We build sprue pickers that lift sprues and small parts out of injection moulds, and we want our own gripper for the end of the arm.
Please design a pneumatic angular gripper with two jaws, to these needs:

1. Volume is 1,000 a year. Factory cost is to be 60 euros or less each, with any tooling paid off in the first year.
2. It mounts in our 20 mm split clamps. These are 20 mm wide or more and are drawn up with as much as 8 kN. We need 35 mm of length to clamp on, and the clamp may sit anywhere along it.
3. Air comes from one 3/2 valve through one tube. The tube ends in a male G1/8 fitting that arrives from behind, in line with the gripper, and seals on a flat face. The air is filtered, at 6 bar, and may be dry.
4. It grips under pressure and opens by itself when the line is vented.
5. It handles sprues 3 to 15 mm thick and opens to at least 20 mm at the tips.
6. Closing force is at least 52 N at each jaw tip, at 6 bar, over that range of sprues.
7. Payload is 0.8 kg. Sprues are often smooth or slightly oily.
8. It closes within 0.05 s. It will sometimes close on nothing, and the tips must not strike each other then.
9. To pass between mould halves it may be at most 130 mm long, 40 mm wide in any jaw position and 30 mm thick.
10. Mass is at most 170 g.
11. Worn jaws are changed with hand tools, without disturbing the air seals.

The designer's answer:

**One tube, 20 mm of shank**

The clamp and the length limit shape everything. If the cylinder sits ahead of the clamped length, its floor can't start before 35 mm from the rear. Put inside the shank, it starts at 11.5 mm. The difference is over 23 mm, and the gripper would grow from 116 to about 140 mm against a limit of 130. So the shank is the cylinder.

The bore is then squeezed from both sides. An 8 kN clamp 20 mm wide presses on the shank with 8000/(10 × 20) = 40 MPa. With a 16 mm bore the wall is 2 mm and the hoop stress at the bore is 2 × 40 × 100/(100 − 64) = 222 MPa, against the 240 MPa yield guaranteed for 6061-T6 bar. A 17 mm bore would see 288 MPa and yield. A 14 mm bore gives only 92 N at 6 bar, which leaves about 47 N at the tips. I take 16 mm: 0.6 × 201 = 121 N, or 115 N after an estimated 6 N of seal drag.

**From piston to tips**

With one tube, air can only close the jaws, so a spring must open them. A spring in the cylinder would return the piston but leave the jaws loose, unless they were linked to it. I put the spring across the jaws, ahead of their pivots. It spreads the tips, and the tails push the piston home.

The piston carries a cone that drives the tails apart. If the tails slid on it with friction of 0.15, the tips would get about 44 N. Rollers avoid that loss. On tracks with a 19° half-angle each roller takes 114.6/2/sin 19° = 176 N. The roller sits 18 mm behind the pivot and the tip 42 mm ahead of it. Nearly shut, the tip force is (176 × 17.9 − 34 × 9.4)/42 = 67 N, less about 2 N of pivot friction.

The straight slope suits gripping but not opening. Fully open, the spring gives about 20 N, and a 19° track would turn that into only some 7 N on the piston. The seal may need 3 N to break away. So the tracks curve in on R30 to 28° where the rollers rest, which raises the push to about 10 N. The price is grip on wide parts: on a 15 mm sprue I get about 57 N, and fully open about 38 N.

Each roller is a 624 bearing, 13 × 5 mm, with a static rating of 490 N. Both tracks are flat, so the rollers bear along a line and also keep the cone from turning. The line contact reaches about 510 MPa, so the cone is case-hardened 16MnCr5 with ground tracks. It is pressed into a light 7075-T6 piston.

The jaws get two pivots, 15 mm apart. On one common pin they would have to be halved over each other at the hub. With two, each keeps its full 12 mm width, and one jaw serves both sides when turned over. The toothed faces, 22 mm long, lie at 6° to the backs, which makes them parallel on a sprue of about 11 mm. Behind them a ramp leads up to a 10° face, which keeps enough metal round the spring.

**Keeping the piston free**

A clamp at 8 kN takes 222/69000 × 16 = 0.05 mm from the bore. The two PTFE guide rings therefore run with 0.1 mm of play, and the piston's metal stays over 0.3 mm clear all round. The rings are 16 mm apart, with the lip seal between them. At full stroke, 13.6 mm, the front ring is still 0.2 mm inside the bore.

If a sprue loads one jaw alone, the cone is pushed sideways, at the tightest point about 19 mm ahead of the front ring. The rings then carry 1 + 2 × 19/16 = 3.4 times that push. At a friction of 0.08 this resists with 0.27 of it, while the track's slope returns 0.34. That works, but not by much.

**Closing on nothing**

A hardened 4 mm dowel stands across the fork, and the cone's tip lands on it with 0.5 mm left between the jaw tips. At half speed, as in check 8, the jaws still swing on through 0.5 × 1.3/2 = 0.33 mm of that gap. It changes 1.5 mm for each millimetre of piston travel, so the stack of lengths may be at most 0.17/1.5 = 0.11 mm out. The tolerances for that are still to be worked out; if they can't be held, a longer cone must widen the gap. A 0.9 mm throttle behind the piston holds the mean speed to an estimated 800 mm/s.

**Made a thousand at a time**

A die for a cast body at, say, 10,000 euros would add 10 euros to each gripper in the first year, a sixth of the cost aim. It would also leave a cylinder wall that may be porous. I turn and bore the body from 6061-T6 bar, then mill the square head and the fork, and anodise it. The bore is cut from the jaw end, so no end cap has to hold air. Its mouth is 16.8 mm wide, which lets the 16.24 mm free lip of the seal pass the fork's edges.

The jaws are milled from 42CrMo4 bar sold at about 30 HRC, so nothing distorts in hardening afterwards. One program makes all 2,000. Bearings, dowels, seal, rings and screw are bought. Bore and pivots are greased, since the air may be dry. There is no sensor or cable.

**Putting it together, and changing jaws**

The cone is pressed into the piston, and seal and rings are fitted. The piston goes in through the fork. Each roller slides into a jaw's tail and gets its pin. The two jaws are squeezed together over the spring and slid in from the nose until the rollers meet the cone. Two pivot dowels and the stop dowel are pushed in from one cheek, and one disc with one M3 screw shuts in all three.

To change jaws, the screw and disc come off and a punch drives the dowels out through 2.5 mm holes in the other cheek. The piston stays where it is.

**Check against the brief**

1. Cost: not costed; quotes must show 60 euros or less, tooling included, before release. The single jaw design, bar stock and bought wear parts serve it.
2. Clamp: length met, 43 mm against 35. Strength isn't shown: stress under a clamp that closes evenly is 222 MPa, a factor of only 1.08 to yield, and one that closes unevenly also bends the 2 mm wall. That bending must be worked out for your clamps; if the wall yields, the body must be 7075-T6.
3. Air: met, with a G1/8 thread 8 mm deep in the flat rear face.
4. Opens when vented: met by calculation, with about 9 N or more on the piston against 3 N of seal. With 1.4 times the friction and a side load on one jaw, the piston could stick near a 13 mm gap until that load goes. The rings' friction must be measured first; above 0.34/3.4 = 0.10 they need a slicker material.
5. Range: met. The tips open to 24 mm and shut to 0.5 mm.
6. Force: not shown yet. I calculate 57 N on 15 mm and more on thinner sprues, but that is under a tenth above 52 N and rests on the estimated seal drag. It must be measured; if it falls short, the tracks' curve must start nearer the cone's tip.
7. Payload: met by calculation for a still load, down to a friction of 0.15; thick oily sprues are to be tested. With friction of 0.3 and parallel faces, 52 N holds four times 0.8 kg. On a 15 mm sprue the toothed faces splay 3° each, and along the axis the factor falls to about 3.6. At a friction of 0.15 the hold there is 2 × 57 × (0.15 − sin 3°) = 11 N against 8 N of weight; below about 0.12 the teeth must bite. Faces at 10° to the backs would splay 7° and leave only about 3 N. The price of 6° is that thin sprues meet only the tips' ends and may swivel. They and fast arm moves are to be tested too; if any sprue slips, the teeth must be cut to points.
8. Closing time: to be tested; 13.6/800 gives 0.017 s. No striking: missed at full speed. The stop halts the piston, but each jaw swings on with an estimated 5 mJ, and the spring takes up only 34 N × 9.4 mm × 0.006 rad = 2 mJ before the tips meet. Closing may take 0.05 s, so the throttle must be finer than 0.9 mm, its size set by test: half the speed leaves 5/4 = 1.3 mJ a jaw and takes 0.034 s.
9. Size: met, at 116.3 mm long at mid-swing, 36.1 mm wide over the rollers when shut, and 25.5 mm thick over the disc.
10. Mass: met, 150 g. The steel jaws are about half of it.
11. Jaw change: met, if new jaws are supplied with their rollers pressed in.

Two more points stay open. The spring sits in tilted pockets and bows, which I estimate lifts its stress to about 840 MPa. It is specified shot peened and preset, and needs a life test. And there is no lock: losing air drops the part, because the gripper can't tell that from a command to open. So the picker needs a non-return valve ahead of the 3/2 valve, against a failing supply, a hand vent between the two, lest trapped air shut the jaws on fingers, and guards round the arm's whole path, against a burst tube. Whether you will fit these is still to be asked.

Not yet in the model that follows:

- Finer throttle: it holds up the release.
- Non-return valve, vent and guards: they belong to the picker, and hold up its first run with parts.

design.py (build123d, millimetres) builds the pieces and their assembly, and ends with product, the parts list, where each made piece names the folder of its shop programs. Its other words: bodies: what moves as one, the first standing still; joins: how the copies of a body hold; joints: a tree, each at 0 in the pose drawn; flexible: thin and springy; stops: copies that meet at the end of a range; followers: pushed along until they touch; springs: their two ends; order: each copy with the way it comes from, and how far; show: about six seconds of the product at work; stands: false if it is held, hung or bolted down; mounted: what a wall, door or bench holds; part_of: the larger machine; carries: the load of its use; yearly: how many are made in a year; spec: the ratings, loads, sizes and flows of such a product; drives: what moves each axis; tools: tool points with their payload.

FILE: design.py
"""Single-acting pneumatic sprue gripper with a 20 mm clamping shank and two angular jaws.

Air behind the piston drives a cone with two flat tracks between the rollers in the jaws' tails, which closes the tips.
The spring across the jaws opens them again and pushes the piston home.
Names that end in _S are stations: distances from the shank's rear face, along -y.
"""
import math

from build123d import *


BREAK = 0.3  # edge breaks and small lead-ins
DRILL_POINT = 118

# Body
SHANK_D = 20  # fits the 20 mm split clamps of end-of-arm tooling: 20 wide or more, drawn up with 8 kN at most
SHANK_UNDER = 0.035  # turned this much under, so that it is h9 once anodised
SHANK_L = 43
SHANK_CHAMFER = 1
HEAD = 25  # square, on a 45 degree shoulder
HEAD_EDGE_R = 1.5
BODY_L = 89
NOSE_S = BODY_L - HEAD / 2  # centre of the round nose and of the cover disc
SLOT_W = 12.2  # leaves the plated jaws 0.1 of play at the least
WINDOW_W = 13  # the slot is wider at its root, where the roller pins pass
WINDOW_FROM_S, WINDOW_TO_S = 53.5, 58  # centres of the window's ends
RECESS_D = 20
RECESS_DEPTH = 1.3

# Air port: G1/8 female to ISO 228-1, sealed on the rear face
PORT_D = 9.728
PORT_PITCH = 0.907
PORT_CORE_D = 8.8
PORT_MOUTH_D = 10
PORT_THREAD_L = 8
PORT_CORE_L = 9.5
PASSAGE_D, PASSAGE_S = 3.3, 9.6
ORIFICE_D, ORIFICE_S = 1.5, 10.4
THROTTLE_D = 0.9  # an empty stroke takes 0.02 s and ends at 1.5 m/s

# Cylinder, bored from the nose
BORE_D = 16  # H7
BORE_CORE_D = 15.5  # left below the reamer
FLOOR_S = 11.5  # the piston's rear stop
REAMER_SHORT = 0.6  # a reamer stops this far above the drilled depth
REAMED_S = FLOOR_S + REAMER_SHORT
MOUTH_D = 16.8  # hollows both cheeks; wider than the bore, so that the seal's free lip clears the slot's edges
UNDERBORE_D, UNDERBORE_S = 18, 54  # keeps the window's root away from the lip
LEAD_S, LEAD_ANGLE = 45, 20  # the lead-in for seal and guide rings runs from the underbore down to here

# Pivots: one hardened dowel ISO 8734 for each jaw, a locating fit H7/m6, shut in between its seat and the cover disc
PIVOT_X = 7.5
PIVOT_S = 74
PIVOT_PIN_D, PIVOT_PIN_L = 4, 22
PIVOT_END_PLAY = 0.3  # under the disc; with the pin's lead it takes up the tolerance of its length
PIVOT_SEAT_Z = HEAD / 2 - RECESS_DEPTH - PIVOT_END_PLAY - PIVOT_PIN_L
PIVOT_CORE_D = 3.8  # left below the reamer
PIVOT_CORE_Z = PIVOT_SEAT_Z - REAMER_SHORT
PIVOT_LEAD_D = PIVOT_PIN_D + 2 * BREAK  # lead-in, sunk with a drill's point
KNOCK_OUT_D = 2.5  # a punch drives the pin out to change a jaw
RUNNING_PLAY = 0.03  # the jaws swing, greased, in holes of the next oversize reamer

# Forward stop: a third such dowel stands across the fork under the disc, and the cone's tip lands on it
STOP_S = 69
SHUT_GAP = 0.5
PIN_PLACES = [(-PIVOT_X, -PIVOT_S), (PIVOT_X, -PIVOT_S), (0, -STOP_S)]

# Jaw, about its pivot: the back lies toward +x, the tip toward -y
JAW_W = 12
JAW_DEPTH = 10  # at the hub
JAW_BACK = 5.8
JAW_REACH = 42
JAW_TAIL = 22
TIP_T = 3.5  # over the teeth
TIP_CHAMFER = 0.4
TAIL_CHAMFER = 3
FACE_ANGLE = 10  # inner face to back, round the spring pocket
GRIP_ANGLE = 6  # toothed face to back; on a 15 mm sprue the toothed faces splay by only 3 degrees each
TOOTH_PITCH = 2
TOOTH_DEPTH = 0.9  # 90 degree grooves, which leave a land on each pyramid
TOOTH_ROWS = 11
ROLLER_ARM = 18
TAIL_SLOT_W = 5.2
TAIL_SLOT_Y = 10  # the slot's floor
POCKET_V = 32.5  # spring pocket and tapped hole: from the tip, along the inner face
POCKET_D = 9.8
POCKET_DEPTH = 7
POCKET_LEAD = 0.5  # keeps the pocket's rim from catching the spring's end coil
JAW_THREAD_D, JAW_THREAD_PITCH = 4, 0.7  # M4, for a stop screw or an accessory
JAW_THREAD_MOUTH_D = 4.5
OPEN_ANGLE = 3  # the backs splay by this much at rest

# Roller: a shielded, greased ball bearing 624-2Z, static rating 490 N against the grip's 175 N.
# The flat track gives it no thrust, so it floats between the ears with 0.2 of play.
ROLLER_D, ROLLER_W = 13, 5
ROLLER_HUB_D, ROLLER_RIM_D = 6.9, 10.6  # outside of the inner ring, inside of the outer ring
SHIELD_GAP, SHIELD_SUNK = 0.1, 0.3
ROLLER_EDGE = 0.2
ROLLER_PIN_D, ROLLER_PIN_L = 4, JAW_W  # hardened dowel h6, a push fit in the bearing and in the first ear
ROLLER_PIN_HOLE_D = 3.98  # it is pressed into the second ear only, which lies on the anvil; the cheeks also shut it in
ROLLER_PIN_MOUTH_D = 5

# Piston, from its rear face
PISTON_D = 15.2  # its metal never touches the bore
LAND_L = 1  # beside each guide ring
RING_W, RING_T, RING_GAP, RING_EDGE = 2.5, 1.55, 1, 0.2  # guide ring of PTFE strip, ISO 10766; air passes the rear one through its gap
RING_PLAY = 0.1  # twice what the clamp takes from the bore
RING_GROOVE_D, RING_GROOVE_W = BORE_D - RING_PLAY - 2 * RING_T, 2.65
RING_SPAN = 16  # one ring lies behind the seal, the other stays just inside the bore at full stroke
GROOVE_D, GROOVE_W = 10, 3.5
HEEL_L = 1.5  # backs the seal
WAIST_D = 7  # holds grease between seal and front ring
NECK_D = 9
RELIEF_D, RELIEF_DEPTH = 11, 0.5  # lets the air in behind the seated piston
SEAT_D, SEAT_DEPTH = 5, 6.5
SEAT_CORE_D, SEAT_CORE_DEPTH = 4.8, SEAT_DEPTH + REAMER_SHORT
SEAL_H = 3  # low-friction pneumatic lip ring 16 x 10 x 3
SEAL_INNER_LIP, SEAL_OUTER_LIP = 0.25, 0.12  # each stands this far beyond the face that it presses on; the sliding one is the lighter
SEAL_HEEL_GAP = 0.3  # only the outer lip's crest touches the bore
SEAL_LIP_T, SEAL_BACK_T = 0.5, 1  # thin lips, which bend

# Cone, from its shoulder; each roller bears along a line on a flat track, and so also keeps the cone clocked
CONE_D, CONE_BAND, CONE_TIP_D = 12, 2, 6
CONE_T = 11.8  # across the tracks at the shoulder
CONE_ANGLE = 19  # half-angle of the tracks, where the rollers stand while a sprue is held
NOSE_R = 30  # the tracks curve in as the spring slackens, so that it pushes the piston home with 9 N or more all the way
NOSE_ANGLE = 28  # the slope on which the rollers rest when open
SPIGOT_D, SPIGOT_L = 5.03, 6  # press fit in the piston, 0.014 to 0.034 tight; the shoulder carries the thrust
UNDERCUT_D, UNDERCUT_W = 4.6, 1.1  # run-out for the grinding wheel

# Spring: music wire, shot peened and preset
SPRING_D = 8.5
SPRING_WIRE = 1
SPRING_COILS = 10  # active; the outer ones lie in the pockets
SPRING_FREE_L = 32  # 20 N open and 34 N shut, between the middles of the pockets' floors

# Cover disc and its screw, DIN 7991 M3 x 5 with a locking patch
DISC_D = 19.8
DISC_PROUD = 0.5
DISC_T = RECESS_DEPTH + DISC_PROUD
DISC_CHAMFER = 0.5
DISC_HOLE_D, DISC_SINK_D = 3.4, 6.6
SCREW_D, SCREW_PITCH = 3, 0.5
SCREW_L = 5  # right through the cheek
SCREW_MOUTH_D = 3.2  # keeps the head off the cheek, so that it clamps the disc
SCREW_HEAD_D, SCREW_HEAD_H = 6, 1.7
SCREW_KEY, SCREW_KEY_DEPTH = 2, 1.2

# Ratings
BAR = 6
GRIP_NEWTONS = 52
GRIP_V = 6  # a sprue is usually held this far behind the tips
PAYLOAD_KG = 0.8
PISTON_NEWTONS = int(BAR / 10 * math.pi * BORE_D**2 / 4)
SEAL_NEWTONS = 6  # an estimate of the lip's drag under pressure; vented, it is 3 N at most
PISTON_SPEED = 800  # mm/s: the mean that the throttle allows over an empty stroke


def sin(degrees):
    return math.sin(math.radians(degrees))


def cos(degrees):
    return math.cos(math.radians(degrees))


def tan(degrees):
    return math.tan(math.radians(degrees))


def point_length(d):
    """How far a twist drill's point runs on past its full diameter."""
    return d / 2 / tan(DRILL_POINT / 2)


# The jaw's outline, and the planes of its inner face and its tooth tips: x runs from the tip to the hub, z out of the metal
TIP_X = JAW_BACK - TIP_T
INNER_X = JAW_BACK - JAW_DEPTH
FACE_L = (JAW_DEPTH - TIP_T) / sin(FACE_ANGLE)
GRIP_L = TOOTH_ROWS * TOOTH_PITCH
RAMP_V = GRIP_L * sin(45) / sin(45 - FACE_ANGLE + GRIP_ANGLE)  # where a 45 degree ramp, which clears the tooth cutter, meets the inner face
JAW_OUTLINE = [
    (JAW_BACK - TIP_CHAMFER, -JAW_REACH),
    (JAW_BACK, TIP_CHAMFER - JAW_REACH),
    (JAW_BACK, JAW_TAIL - TAIL_CHAMFER),
    (JAW_BACK - TAIL_CHAMFER, JAW_TAIL),
    (INNER_X, JAW_TAIL),
    (INNER_X, FACE_L * cos(FACE_ANGLE) - JAW_REACH),
    (TIP_X - RAMP_V * sin(FACE_ANGLE), RAMP_V * cos(FACE_ANGLE) - JAW_REACH),
    (TIP_X - GRIP_L * sin(GRIP_ANGLE), GRIP_L * cos(GRIP_ANGLE) - JAW_REACH),
    (TIP_X, -JAW_REACH),
]
INNER_FACE, TOOTH_FACE = (
    Plane((TIP_X, -JAW_REACH, 0), x_dir=(-sin(angle), cos(angle), 0), z_dir=(-cos(angle), -sin(angle), 0))
    for angle in (FACE_ANGLE, GRIP_ANGLE)
)
TOOTH_COLUMNS = JAW_W // TOOTH_PITCH
GROOVE_RUN = GRIP_L - TOOTH_PITCH / 2  # the long grooves run out in the last cross groove
JAW_THREAD_L = TIP_T / cos(FACE_ANGLE) + POCKET_V * tan(FACE_ANGLE)  # from the inner face to the back
JAW_THREAD_Y = POCKET_V * cos(FACE_ANGLE) + JAW_THREAD_L * sin(FACE_ANGLE) - JAW_REACH  # its mouth on the back
SLOT_LEAD_Y = TAIL_SLOT_Y + TAIL_SLOT_W / 2  # centre of the lead-in's round end


def roller_centre(splay):
    """Half spacing and station of the rollers when the jaws' backs splay by that angle."""
    return PIVOT_X - ROLLER_ARM * sin(splay), PIVOT_S - ROLLER_ARM * cos(splay)


# Open, the rollers rest on the tracks' curved nose; shut, they are on their straight part, and the cone is on its stop
SHUT_ANGLE = -math.degrees(math.atan(TIP_X / JAW_REACH) + math.asin((PIVOT_X - SHUT_GAP / 2) / math.hypot(TIP_X, JAW_REACH)))
SWING = round(OPEN_ANGLE - SHUT_ANGLE, 2)
OPEN_X, OPEN_S = roller_centre(OPEN_ANGLE)
SHUT_X, SHUT_S = roller_centre(SHUT_ANGLE)
NOSE_X = OPEN_X - (NOSE_R + ROLLER_D / 2) * cos(NOSE_ANGLE)  # the centre of the nose's arc lies beyond the axis
NOSE_TO_APEX = (NOSE_R + NOSE_X * cos(CONE_ANGLE)) / sin(CONE_ANGLE)
OPEN_APEX_S = OPEN_S - (NOSE_R + ROLLER_D / 2) * sin(NOSE_ANGLE) + NOSE_TO_APEX
SHUT_APEX_S = SHUT_S + (SHUT_X * cos(CONE_ANGLE) - ROLLER_D / 2) / sin(CONE_ANGLE)
STROKE = round(SHUT_APEX_S - OPEN_APEX_S, 2)
CONE_APEX = CONE_T / 2 / tan(CONE_ANGLE)
NOSE_Z = CONE_APEX - NOSE_TO_APEX
PISTON_L = round(OPEN_APEX_S - CONE_APEX - FLOOR_S, 2)
CONE_L = STOP_S - PIVOT_PIN_D / 2 - STROKE - PISTON_L - FLOOR_S
NOSE_END_ANGLE = math.degrees(math.asin((CONE_L - NOSE_Z) / NOSE_R))
ROLLER_TURN = round(math.degrees(math.hypot(STROKE + OPEN_S - SHUT_S, SHUT_X - OPEN_X) / (ROLLER_D / 2)) + SWING)  # in its jaw, over one stroke

# Along the piston: rear ring, seal, waist, front ring, neck
RING_STARTS = [LAND_L, LAND_L + RING_SPAN]
GROOVE_START = RING_STARTS[0] + RING_GROOVE_W + LAND_L
GROOVE_END = GROOVE_START + GROOVE_W
WAIST_START = GROOVE_END + HEEL_L
WAIST_END = RING_STARTS[1] - LAND_L
NECK_START = RING_STARTS[1] + RING_GROOVE_W + LAND_L

# Along the mouth, from the nose inward, as radius and station
MOUTH = [
    (MOUTH_D / 2 + BREAK, BODY_L),
    (MOUTH_D / 2, BODY_L - BREAK),
    (MOUTH_D / 2, UNDERBORE_S + (UNDERBORE_D - MOUTH_D) / 2 / tan(LEAD_ANGLE)),
    (UNDERBORE_D / 2, UNDERBORE_S),
    (UNDERBORE_D / 2, LEAD_S + (UNDERBORE_D - BORE_D) / 2 / tan(LEAD_ANGLE)),
    (BORE_D / 2, LEAD_S),
]

RIGHT_JAW = Pos(PIVOT_X, -PIVOT_S) * Rot(0, 0, OPEN_ANGLE)
LEFT_JAW = Rot(0, 180, 0) * RIGHT_JAW
POCKET_FLOOR = (RIGHT_JAW * INNER_FACE.location * Pos(POCKET_V, 0, -POCKET_DEPTH)).position
SPRING_S = round(SPRING_D / 2 - (RIGHT_JAW * INNER_FACE.location * Pos(POCKET_V + POCKET_D / 2, 0, -POCKET_LEAD)).position.Y, 2)
SPRING_L = round(2 * (POCKET_FLOOR.X + (SPRING_S - SPRING_D / 2 + POCKET_FLOOR.Y) * tan(OPEN_ANGLE + FACE_ANGLE)), 2)

SCREW_RIM = SCREW_HEAD_H - (SCREW_HEAD_D - SCREW_D) / 2
SCREW_SUNK = (DISC_SINK_D - SCREW_HEAD_D) / 2 - SCREW_RIM
ON_BASE = (Align.CENTER, Align.CENTER, Align.MIN)


def drilled(d, depth):
    """The room that a twist drill leaves below z = 0."""
    with BuildPart(mode=Mode.PRIVATE) as room:
        with BuildSketch(Plane.XZ):
            Polygon((0, 0), (0, -depth - point_length(d)), (d / 2, -depth), (d / 2, 0), align=None)
        revolve(axis=Axis.Z)
    return room.part


def make_body():
    """Shank, cylinder and fork in one piece. Origin: the middle of the rear face."""
    with BuildPart() as body:
        # Square head with a round nose
        with BuildSketch(Plane.XY):
            with BuildLine():
                Polyline((-HEAD / 2, -NOSE_S), (-HEAD / 2, -SHANK_L), (HEAD / 2, -SHANK_L), (HEAD / 2, -NOSE_S))
                ThreePointArc((HEAD / 2, -NOSE_S), (0, -BODY_L), (-HEAD / 2, -NOSE_S))
            make_face()
        extrude(amount=HEAD / 2, both=True)
        rims = body.edges().group_by(Axis.Z)
        fillet([edge for edge in rims[0] + rims[-1] if edge.center().Y < -SHANK_L - 1], HEAD_EDGE_R)
        # Shoulder cone and shank
        with BuildSketch(Plane.XY):
            Polygon((0, -SHANK_L), (0, -BODY_L - 1), (HEAD, -BODY_L - 1), (HEAD, -SHANK_L - HEAD + SHANK_D / 2), (SHANK_D / 2, -SHANK_L), align=None)
        revolve(axis=Axis.Y, mode=Mode.INTERSECT)
        with BuildSketch(Plane.XZ):
            Circle(SHANK_D / 2)
        extrude(amount=SHANK_L)
        chamfer(body.edges().sort_by(Axis.Y)[-1], SHANK_CHAMFER)
        # Port, passage, throttle, cylinder and mouth
        with BuildSketch(Plane.XY):
            Polygon(
                (0, 0),
                (0, -BODY_L),
                *[(radius, -station) for radius, station in MOUTH],
                (BORE_D / 2, -REAMED_S),
                (BORE_CORE_D / 2, -REAMED_S),
                (BORE_CORE_D / 2, -FLOOR_S),
                (THROTTLE_D / 2, -FLOOR_S),
                (THROTTLE_D / 2, -ORIFICE_S - point_length(ORIFICE_D - THROTTLE_D)),
                (ORIFICE_D / 2, -ORIFICE_S),
                (ORIFICE_D / 2, -PASSAGE_S - point_length(PASSAGE_D - ORIFICE_D)),
                (PASSAGE_D / 2, -PASSAGE_S),
                (PASSAGE_D / 2, -PORT_CORE_L),
                (PORT_CORE_D / 2, -PORT_CORE_L),
                (PORT_CORE_D / 2, -PORT_THREAD_L),
                (PORT_D / 2, -PORT_THREAD_L),
                (PORT_D / 2, (PORT_D - PORT_MOUTH_D) / 2),
                (PORT_MOUTH_D / 2, 0),
                align=None,
            )
        revolve(axis=Axis.Y, mode=Mode.SUBTRACT)
        # Fork slot and its window
        with BuildSketch(Plane.YZ):
            with Locations((-(WINDOW_FROM_S + WINDOW_TO_S) / 2, 0)):
                SlotCenterToCenter(WINDOW_TO_S - WINDOW_FROM_S, WINDOW_W)
            with Locations((-WINDOW_TO_S, 0)):
                Rectangle(BODY_L - WINDOW_FROM_S, SLOT_W, align=(Align.MAX, Align.CENTER))
        extrude(amount=HEAD, both=True, mode=Mode.SUBTRACT)
        # Lead-in for the jaws on both flanks
        for side in (-1, 1):
            flank = Plane((side * HEAD / 2, 0, 0), x_dir=(0, 1, 0), z_dir=(-side, 0, 0))
            with BuildSketch(flank):
                with Locations((-(WINDOW_FROM_S + WINDOW_TO_S) / 2, 0)):
                    SlotCenterToCenter(WINDOW_TO_S - WINDOW_FROM_S, WINDOW_W + 2 * BREAK)
            extrude(amount=3 * BREAK, taper=45, mode=Mode.SUBTRACT)
            with BuildSketch(flank):
                with Locations((-WINDOW_TO_S, 0)):
                    Rectangle(BODY_L - WINDOW_FROM_S, SLOT_W + 2 * BREAK, align=(Align.MAX, Align.CENTER))
            extrude(amount=3 * BREAK, taper=45, mode=Mode.SUBTRACT)
        # Recess for the cover disc, and the M3 hole in its floor
        with Locations((0, -NOSE_S, HEAD / 2)):
            Hole(RECESS_D / 2, RECESS_DEPTH)
        chamfer(body.faces().sort_by(Axis.Z)[-1].inner_wires()[0].edges(), BREAK)
        with Locations((0, -NOSE_S, HEAD / 2 - RECESS_DEPTH)):
            CounterSinkHole(SCREW_D / 2, SCREW_MOUTH_D / 2, SCREW_L, counter_sink_angle=90)
        # Holes for the pivot pins and the stop pin, in line through both cheeks
        with Locations((0, 0, HEAD / 2)), Locations(*PIN_PLACES):
            add(drilled(PIVOT_LEAD_D, RECESS_DEPTH), mode=Mode.SUBTRACT)
            add(drilled(PIVOT_CORE_D, HEAD / 2 - PIVOT_CORE_Z), mode=Mode.SUBTRACT)
            Hole(PIVOT_PIN_D / 2, HEAD / 2 - PIVOT_SEAT_Z)
            Hole(KNOCK_OUT_D / 2)
    return body.part


def make_jaw():
    """Toothed lever with a forked tail; it serves on both sides. Origin: the middle of its pivot."""
    with BuildPart() as jaw:
        with BuildSketch(Plane.XY):
            Polygon(*JAW_OUTLINE, align=None)
        extrude(amount=JAW_W / 2, both=True)
        # Pivot hole; all edges of both sides are broken
        Hole((PIVOT_PIN_D + RUNNING_PLAY) / 2)
        rims = jaw.edges().group_by(Axis.Z)
        chamfer(rims[0] + rims[-1], BREAK)
        # Holes for the roller pin: a push fit in the upper ear, a press fit in the lower one
        with Locations((0, ROLLER_ARM, JAW_W / 2)):
            CounterSinkHole(ROLLER_PIN_D / 2, ROLLER_PIN_MOUTH_D / 2, JAW_W / 2, counter_sink_angle=90)
        with Locations(Pos(0, ROLLER_ARM, -JAW_W / 2) * Rot(180, 0, 0)):
            CounterSinkHole(ROLLER_PIN_HOLE_D / 2, ROLLER_PIN_MOUTH_D / 2, JAW_W / 2, counter_sink_angle=90)
        # Slot for the roller, with a lead-in on the back
        with Locations((0, TAIL_SLOT_Y, 0)):
            Box(2 * JAW_DEPTH, JAW_TAIL, TAIL_SLOT_W, align=(Align.CENTER, Align.MIN, Align.CENTER), mode=Mode.SUBTRACT)
        with BuildSketch(Plane.YZ.offset(JAW_BACK)):
            SlotCenterPoint((JAW_TAIL, 0), (SLOT_LEAD_Y, 0), TAIL_SLOT_W + 2 * BREAK)
        extrude(amount=-3 * BREAK, taper=45, mode=Mode.SUBTRACT)
        # Pyramid teeth: two sets of vee grooves that cross
        vee = TOOTH_DEPTH * math.sqrt(2)
        with BuildSketch(Plane(TOOTH_FACE.origin, x_dir=TOOTH_FACE.x_dir, z_dir=TOOTH_FACE.y_dir)):
            with Locations((TOOTH_PITCH / 2, 0)), GridLocations(TOOTH_PITCH, 0, TOOTH_ROWS, 1, align=(Align.MIN, Align.CENTER)):
                Rectangle(vee, vee, rotation=45)
        extrude(amount=JAW_W, both=True, mode=Mode.SUBTRACT)
        with BuildSketch(Plane(TOOTH_FACE.origin, x_dir=TOOTH_FACE.y_dir, z_dir=TOOTH_FACE.x_dir).offset(-TOOTH_PITCH)):
            with GridLocations(TOOTH_PITCH, 0, TOOTH_COLUMNS + 1, 1):
                Rectangle(vee, vee, rotation=45)
        extrude(amount=GROOVE_RUN + TOOTH_PITCH, mode=Mode.SUBTRACT)
        # Spring pocket with its lead-in, and the M4 hole, square to the inner face
        with Locations(INNER_FACE * Pos(POCKET_V, 0)):
            CounterBoreHole(JAW_THREAD_D / 2, POCKET_D / 2, POCKET_DEPTH)
            CounterSinkHole(POCKET_D / 2, POCKET_D / 2 + POCKET_LEAD, POCKET_DEPTH / 2, counter_sink_angle=90)
        with Locations(Pos(JAW_BACK, JAW_THREAD_Y) * Rot(0, -90, 0)):
            Cone(JAW_THREAD_MOUTH_D / 2, 0, JAW_THREAD_MOUTH_D / 2, align=ON_BASE, mode=Mode.SUBTRACT)
    return jaw.part


def make_roller():
    """Outer ring of the bought bearing, with its two shields. Origin: the middle of one side."""
    with BuildPart() as roller:
        Cylinder(ROLLER_D / 2, ROLLER_W, align=ON_BASE)
        chamfer(roller.edges().filter_by(GeomType.CIRCLE), ROLLER_EDGE)
        Hole(ROLLER_RIM_D / 2)
        with Locations((0, 0, ROLLER_W / 2)):
            Cylinder(ROLLER_RIM_D / 2, ROLLER_W - 2 * SHIELD_SUNK)
        Hole(ROLLER_HUB_D / 2 + SHIELD_GAP)
    return roller.part


def make_roller_inner_ring():
    """Inner ring of the bought bearing. Origin: the middle of one side."""
    with BuildPart() as ring:
        Cylinder(ROLLER_HUB_D / 2, ROLLER_W, align=ON_BASE)
        Hole(ROLLER_PIN_D / 2)
        chamfer(ring.edges().filter_by(GeomType.CIRCLE).group_by(SortBy.RADIUS)[0], ROLLER_EDGE)
    return ring.part


def make_piston():
    """Spool with grooves for the seal and two guide rings. Origin: the middle of its rear face."""
    with BuildPart() as piston:
        with BuildSketch(Plane.XZ) as half:
            Polygon(
                (0, 0),
                (PISTON_D / 2, 0),
                (PISTON_D / 2, GROOVE_START),
                (GROOVE_D / 2, GROOVE_START),
                (GROOVE_D / 2, GROOVE_END),
                (PISTON_D / 2, GROOVE_END),
                (PISTON_D / 2, WAIST_START),
                (WAIST_D / 2, WAIST_START),
                (WAIST_D / 2, WAIST_END),
                (PISTON_D / 2, WAIST_END),
                (PISTON_D / 2, NECK_START),
                (NECK_D / 2, NECK_START),
                (NECK_D / 2, PISTON_L),
                (0, PISTON_L),
                align=None,
            )
            corners = half.vertices()
            chamfer([v for v in corners if v.X > GROOVE_D / 2 + 1] + [corners.group_by(Axis.Y)[-1].sort_by(Axis.X)[-1]], BREAK)
            with Locations(*[(RING_GROOVE_D / 2, start) for start in RING_STARTS]):
                Rectangle(RING_T, RING_GROOVE_W, align=Align.MIN, mode=Mode.SUBTRACT)
        revolve(axis=Axis.Z)
        Cylinder(RELIEF_D / 2, RELIEF_DEPTH, align=ON_BASE, mode=Mode.SUBTRACT)
        # Reamed seat for the cone
        with Locations((0, 0, PISTON_L)):
            add(drilled(SEAT_CORE_D, SEAT_CORE_DEPTH), mode=Mode.SUBTRACT)
            CounterSinkHole(SEAT_D / 2, SEAT_D / 2 + BREAK, SEAT_DEPTH, counter_sink_angle=90)
    return piston.part


def make_guide_ring():
    """Bought split ring, its gap toward +y, where the jaws don't load it. Origin: its middle."""
    with BuildPart() as ring:
        Cylinder(RING_GROOVE_D / 2 + RING_T, RING_W)
        chamfer(ring.edges().filter_by(GeomType.CIRCLE), RING_EDGE)
        Hole(RING_GROOVE_D / 2)
        Box(RING_GAP, BORE_D, RING_W, align=(Align.CENTER, Align.MIN, Align.CENTER), mode=Mode.SUBTRACT)
    return ring.part


def on_nose(slope):
    """Half thickness and height of the cone where its nose has that slope."""
    return NOSE_X + NOSE_R * cos(slope), NOSE_Z + NOSE_R * sin(slope)


def make_cone():
    """Hardened cone with two flat tracks that spread the rollers. Origin: the middle of its shoulder."""
    with BuildPart() as cone:
        with BuildSketch(Plane.XZ):
            Polygon(
                (0, CONE_L),
                (0, -SPIGOT_L),
                (SPIGOT_D / 2 - BREAK, -SPIGOT_L),
                (SPIGOT_D / 2, BREAK - SPIGOT_L),
                (SPIGOT_D / 2, -UNDERCUT_W),
                (UNDERCUT_D / 2, -UNDERCUT_W),
                (UNDERCUT_D / 2, 0),
                (CONE_D / 2, 0),
                (CONE_D / 2, CONE_BAND),
                (CONE_TIP_D / 2, CONE_L),
                align=None,
            )
        revolve(axis=Axis.Z)
        # The tracks
        with BuildSketch(Plane.XZ):
            with BuildLine():
                Polyline(on_nose(NOSE_END_ANGLE), (CONE_D, CONE_L), (CONE_D, 0), (CONE_T / 2, 0), on_nose(CONE_ANGLE))
                CenterArc((NOSE_X, NOSE_Z), NOSE_R, CONE_ANGLE, NOSE_END_ANGLE - CONE_ANGLE)
            make_face()
            mirror(about=Plane.YZ)
        extrude(amount=CONE_D, both=True, mode=Mode.SUBTRACT)
    return cone.part


def make_piston_seal():
    """Bought lip ring, its lips toward -z. Origin: the middle of its heel."""
    inner, outer = GROOVE_D / 2, BORE_D / 2
    heel = outer - SEAL_HEEL_GAP
    with BuildPart() as seal:
        with BuildSketch(Plane.XZ):
            Polygon(
                (inner, 0),
                (inner, -SEAL_H / 2),
                (inner - SEAL_INNER_LIP, BREAK - SEAL_H),
                (inner, -SEAL_H),
                (inner - SEAL_INNER_LIP + SEAL_LIP_T, -SEAL_H),
                (inner + SEAL_LIP_T, -SEAL_BACK_T),
                (heel - SEAL_LIP_T, -SEAL_BACK_T),
                (outer - SEAL_LIP_T, -SEAL_H),
                (outer - SEAL_OUTER_LIP, -SEAL_H),
                (outer + SEAL_OUTER_LIP, BREAK - SEAL_H),
                (heel, -SEAL_H / 2),
                (heel, 0),
                align=None,
            )
        revolve(axis=Axis.Z)
    return seal.part


def make_spring():
    """Compression spring with closed ends, at its fitted length."""
    with BuildPart() as spring:
        with BuildSketch():
            Circle(SPRING_D / 2)
            Circle(SPRING_D / 2 - SPRING_WIRE, mode=Mode.SUBTRACT)
        extrude(amount=SPRING_L)
    return spring.part


def make_cover_disc():
    """Keeps the pivot pins and the stop pin in. Origin: the middle of its underside."""
    with BuildPart() as disc:
        Cylinder(DISC_D / 2, DISC_T, align=ON_BASE)
        chamfer(disc.edges().sort_by(Axis.Z)[-1], DISC_CHAMFER)
        chamfer(disc.edges().sort_by(Axis.Z)[0], BREAK)
        with Locations((0, 0, DISC_T)):
            CounterSinkHole(DISC_HOLE_D / 2, DISC_SINK_D / 2, counter_sink_angle=90)
    return disc.part


def make_cover_screw():
    """Bought countersunk socket screw. Origin: the middle of its top."""
    with BuildPart() as screw:
        with BuildSketch(Plane.XZ):
            Polygon((0, 0), (0, -SCREW_L), (SCREW_D / 2, -SCREW_L), (SCREW_D / 2, -SCREW_HEAD_H), (SCREW_HEAD_D / 2, -SCREW_RIM), (SCREW_HEAD_D / 2, 0), align=None)
        revolve(axis=Axis.Z)
        chamfer(screw.edges().sort_by(Axis.Z)[0], BREAK)
        with BuildSketch():
            RegularPolygon(SCREW_KEY / 2, 6, major_radius=False, rotation=30)
        extrude(amount=-SCREW_KEY_DEPTH, mode=Mode.SUBTRACT)
    return screw.part


def dowel(d, length):
    """Bought dowel ISO 8734: a 15 degree lead at z = 0, the struck end rounded."""
    lead = 0.16 * d
    with BuildPart() as pin:
        with Locations((0, 0, lead)):
            Cylinder(d / 2, length - lead, align=ON_BASE)
        fillet(pin.edges().sort_by(Axis.Z)[-1], 0.08 * d)
        Cone(d / 2 - lead * tan(15), d / 2, lead, align=ON_BASE)
    return pin.part


def make_pivot_pin():
    return dowel(PIVOT_PIN_D, PIVOT_PIN_L)


def make_stop_pin():
    return dowel(PIVOT_PIN_D, PIVOT_PIN_L)


def make_roller_pin():
    return dowel(ROLLER_PIN_D, ROLLER_PIN_L)


AXIS_Z = HEAD / 2
OPEN = {"piston": 0, "left roller": 0, "right roller": 0}
SHUT = {"piston": STROKE, "left roller": -ROLLER_TURN, "right roller": -ROLLER_TURN}


def on_teeth(side, v):
    """A point on the left (-1) or right (1) jaw's teeth, v behind its tip."""
    point = (RIGHT_JAW * TOOTH_FACE.location * Pos(v, 0)).position
    return [side * point.X, point.Y, AXIS_Z]


if __name__ == "__main__":
    centred = Pos(0, 0, AXIS_Z)
    jaws = [centred * LEFT_JAW, centred * RIGHT_JAW]
    in_bore = centred * Pos(0, -FLOOR_S) * Rot(90, 0, 0)
    in_recess = Pos(0, -NOSE_S, HEAD - RECESS_DEPTH)
    jaw, guide_ring, pivot_pin = make_jaw(), make_guide_ring(), make_pivot_pin()
    roller, inner_ring, roller_pin = make_roller(), make_roller_inner_ring(), make_roller_pin()
    assembly = Compound(children=[
        centred * make_body(),  # Body-1
        in_bore * make_piston(),  # Piston-1
        in_bore * Pos(0, 0, GROOVE_END) * make_piston_seal(),  # Piston seal-1
        *[in_bore * Pos(0, 0, start + RING_GROOVE_W / 2) * guide_ring for start in RING_STARTS],  # Guide ring
        in_bore * Pos(0, 0, PISTON_L) * make_cone(),  # Cone-1
        *[place * jaw for place in jaws],  # Jaw
        *[place * Pos(0, ROLLER_ARM, -ROLLER_W / 2) * roller for place in jaws],  # Roller
        *[place * Pos(0, ROLLER_ARM, -ROLLER_W / 2) * inner_ring for place in jaws],  # Roller inner ring
        *[place * Pos(0, ROLLER_ARM, -ROLLER_PIN_L / 2) * roller_pin for place in jaws],  # Roller pin
        *[centred * Pos(side * PIVOT_X, -PIVOT_S, PIVOT_SEAT_Z) * pivot_pin for side in (-1, 1)],  # Pivot pin
        centred * Pos(0, -STOP_S, PIVOT_SEAT_Z) * make_stop_pin(),  # Stop pin-1
        centred * Pos(-SPRING_L / 2, -SPRING_S) * Rot(0, 90, 0) * make_spring(),  # Spring-1
        in_recess * make_cover_disc(),  # Cover disc-1
        in_recess * Pos(0, 0, DISC_T - SCREW_SUNK) * make_cover_screw(),  # Cover screw-1
    ])

# Supply: filtered air at 6 bar from the host robot's 3/2 valve, through the G1/8 port and the throttle to the piston.
# Bore, seal, guide rings, tracks and pivots are greased for life, so the air may be dry.
# This version has no sensor, so it has no cable and no board. It has no lock: once the line is vented, it lets go.
# Tips and tails pinch, so it works inside the host's guard, and the line is vented before it is touched.
product = {
    "name": "Pneumatic angular sprue gripper, 20 mm shank",
    "yearly": 1000,
    "part_of": "sprue picker robot",
    "stands": False,
    "mounted": ["Body-1"],
    "pieces": {
        "Body": {"folder": "body", "material": "aluminium 6061-T6", "finish": "black anodised",
                 "threads": [{"male": False, "d": PORT_D, "pitch": PORT_PITCH, "from": [0, 0, 0], "to": [0, -PORT_THREAD_L, 0]}]},
        "Jaw": {"folder": "jaw", "material": "alloy steel 42CrMo4", "finish": "zinc steel"},
        "Piston": {"folder": "piston", "material": "aluminium 7075-T6", "finish": "clear anodised aluminium"},
        "Cone": {"folder": "cone", "material": "case-hardening steel 16MnCr5", "finish": "ground steel"},
        "Spring": {"folder": "spring", "material": "spring steel", "finish": "blackened steel"},
        "Cover disc": {"folder": "cover_disc", "material": "aluminium 6061-T6", "finish": "#b52a3e anodised"},
        "Piston seal": {"bought": "low-friction pneumatic piston lip seal 16 x 10 x 3, NBR u-cup, 75 Shore A, 16 bar, break-away under 3 N",
                        "material": "rubber NBR", "finish": "black rubber", "grams": 0.3},
        "Guide ring": {"bought": "split piston guide ring for a 16 bore, 2.5 x 1.55, carbon-filled PTFE", "material": "PTFE", "finish": "dark grey plastic", "grams": 0.36, "flexible": True},
        "Roller": {"bought": "BEARING 624", "material": "bearing steel 100Cr6", "finish": "ground steel", "grams": 2.3},
        "Roller inner ring": {"bought": "BEARING 624", "material": "bearing steel 100Cr6", "finish": "ground steel", "grams": 0.8},
        "Roller pin": {"bought": "hardened dowel pin 4 h6 x 12, steel", "material": "hardened steel, 60 HRC", "finish": "ground steel", "grams": 1.18},
        "Pivot pin": {"bought": "hardened dowel pin 4 m6 x 22, steel, ISO 8734", "material": "hardened steel, 60 HRC", "finish": "ground steel", "grams": 2.16},
        "Stop pin": {"bought": "hardened dowel pin 4 m6 x 22, steel, ISO 8734", "material": "hardened steel, 60 HRC", "finish": "ground steel", "grams": 2.16},
        "Cover screw": {"bought": "countersunk socket screw DIN 7991 M3x5, 10.9, with locking patch DIN 267-28", "material": "steel", "finish": "blackened steel", "grams": 0.4,
                        "threads": [{"male": True, "d": SCREW_D, "pitch": SCREW_PITCH, "from": [0, 0, -SCREW_HEAD_H], "to": [0, 0, -SCREW_L]}]},
    },
    "bodies": {
        "body": ["Body-1", "Pivot pin-1", "Pivot pin-2", "Stop pin-1", "Cover disc-1", "Cover screw-1"],
        "piston": ["Piston-1", "Piston seal-1", "Guide ring-1", "Guide ring-2", "Cone-1"],
        "left jaw": ["Jaw-1", "Roller pin-1", "Roller inner ring-1"],
        "right jaw": ["Jaw-2", "Roller pin-2", "Roller inner ring-2"],
        "left roller": ["Roller-1"],
        "right roller": ["Roller-2"],
    },
    "joins": [
        ["Cone-1", "Piston-1", "press"],
        ["Roller pin-1", "Jaw-1", "press"],
        ["Roller pin-2", "Jaw-2", "press"],
    ],
    "joints": [
        {"name": "piston", "type": "slide", "on": "body", "moves": "piston", "at": [0, -FLOOR_S - WAIST_START, AXIS_Z], "axis": [0, -1, 0], "range": [0, STROKE]},
        {"name": "left jaw", "type": "hinge", "on": "body", "moves": "left jaw", "at": [-PIVOT_X, -PIVOT_S, AXIS_Z], "axis": [0, 0, 1], "range": [0, SWING]},
        {"name": "right jaw", "type": "hinge", "on": "body", "moves": "right jaw", "at": [PIVOT_X, -PIVOT_S, AXIS_Z], "axis": [0, 0, -1], "range": [0, SWING]},
        {"name": "left roller", "type": "hinge", "on": "left jaw", "moves": "left roller", "at": [-OPEN_X, -OPEN_S, AXIS_Z], "axis": [0, 0, 1]},
        {"name": "right roller", "type": "hinge", "on": "right jaw", "moves": "right roller", "at": [OPEN_X, -OPEN_S, AXIS_Z], "axis": [0, 0, -1]},
    ],
    "followers": [
        {"joint": "left jaw", "between": ["Roller-1", "Cone-1"], "toward": -1},
        {"joint": "right jaw", "between": ["Roller-2", "Cone-1"], "toward": -1},
    ],
    "stops": [
        {"joint": "piston", "at": 0, "between": ["Piston-1", "Body-1"]},
        {"joint": "piston", "at": STROKE, "between": ["Cone-1", "Stop pin-1"]},
    ],
    "springs": [{"copy": "Spring-1", "from": ["left jaw", [-SPRING_L / 2, -SPRING_S, AXIS_Z]], "to": ["right jaw", [SPRING_L / 2, -SPRING_S, AXIS_Z]]}],
    "drives": [{"joint": "piston", "by": ["Body-1", "Piston-1"], "rated": PISTON_NEWTONS - SEAL_NEWTONS, "peak": PISTON_NEWTONS, "speed": PISTON_SPEED, "brake": False}],
    "tools": [{"on": "Jaw-2", "at": on_teeth(1, GRIP_V), "payload_kg": PAYLOAD_KG}],  # both jaws share the load
    "carries": [{"on": ["Jaw-1", "Jaw-2"], "newtons": 10 * PAYLOAD_KG}],
    "order": [
        {"put": ["Body-1"]},
        {"group": "piston", "steps": [
            {"put": ["Piston-1"]},
            {"put": ["Cone-1"], "from": [0, -1, 0], "travel": 10},
            {"put": ["Piston seal-1"], "from": [0, 1, 0], "travel": 12},  # greased, and stretched over the rear lands
            {"put": ["Guide ring-1"], "from": [0, 1, 0], "travel": 8},  # each is sprung open at its gap
            {"put": ["Guide ring-2"], "from": [0, -1, 0], "travel": 28},
        ]},
        {"put": ["@piston"], "from": [0, -1, 0], "travel": 80},  # held by the tracks; the rear ring centres it before the lip reaches the window's root
        # Each roller pin is pressed in until it meets the anvil under the far ear
        {"group": "left jaw", "steps": [
            {"put": ["Jaw-1"]},
            {"put": ["Roller-1", "Roller inner ring-1"], "from": [-1, 0, 0], "travel": 15},
            {"put": ["Roller pin-1"], "from": [0, 0, -1], "travel": 15},
        ]},
        {"group": "right jaw", "steps": [
            {"put": ["Jaw-2"]},
            {"put": ["Roller-2", "Roller inner ring-2"], "from": [1, 0, 0], "travel": 15},
            {"put": ["Roller pin-2"], "from": [0, 0, 1], "travel": 15},
        ]},
        # The left jaw lies on its back, and the spring stands upright in its pocket. One gripper then squeezes both backs
        # over the spring, slides the pair in until the rollers meet the cone, and holds it while the other pushes the pins in.
        {"group": "jaws", "steps": [
            {"put": ["@left jaw"]},
            {"put": ["Spring-1"], "from": [1, 0, 0], "travel": 25},
            {"put": ["@right jaw"], "from": [1, 0, 0], "travel": 20},
        ]},
        {"put": ["@jaws"], "from": [0, -1, 0], "travel": 45},
        {"put": ["Pivot pin-1", "Pivot pin-2", "Stop pin-1"], "from": [0, 0, 1], "travel": 25},
        {"put": ["Cover disc-1"], "from": [0, 0, 1], "travel": 8},
        {"put": ["Cover screw-1"], "from": [0, 0, 1], "travel": 10},
    ],
    "show": [
        {"move": SHUT, "seconds": 1.5},
        {"move": SHUT, "seconds": 0.6},
        {"move": OPEN, "seconds": 1.5},
        {"move": SHUT, "seconds": 0.8},
        {"move": SHUT, "seconds": 0.8},
        {"move": OPEN, "seconds": 0.8},
    ],
    "spec": {
        "size": [116, 31, 25.5],
        "grams": 150,
        "mates": [["Body-1", "G1/8"]],
        # The closing torque holds on the straight tracks; on their nose, fully open, it falls to three quarters of this
        "work": [{"drive": "piston", "by": "fluid", "out": "right jaw", "travel": int(SWING), "newtons": GRIP_NEWTONS * JAW_REACH, "rated": PISTON_NEWTONS - SEAL_NEWTONS}],
        "loads": [
            {"in": "Body-1", "bar": BAR},
            {"on": "Jaw-1", "newtons": GRIP_NEWTONS, "way": [-1, 0, 0], "at": on_teeth(-1, 0)},
            {"on": "Jaw-2", "newtons": GRIP_NEWTONS, "way": [1, 0, 0], "at": on_teeth(1, 0)},
        ],
        "flows": [{"of": "air", "bar": BAR, "in": [0, -1, AXIS_Z], "out": [0, -FLOOR_S - RELIEF_DEPTH / 2, AXIS_Z], "bore": THROTTLE_D}],
    },
}
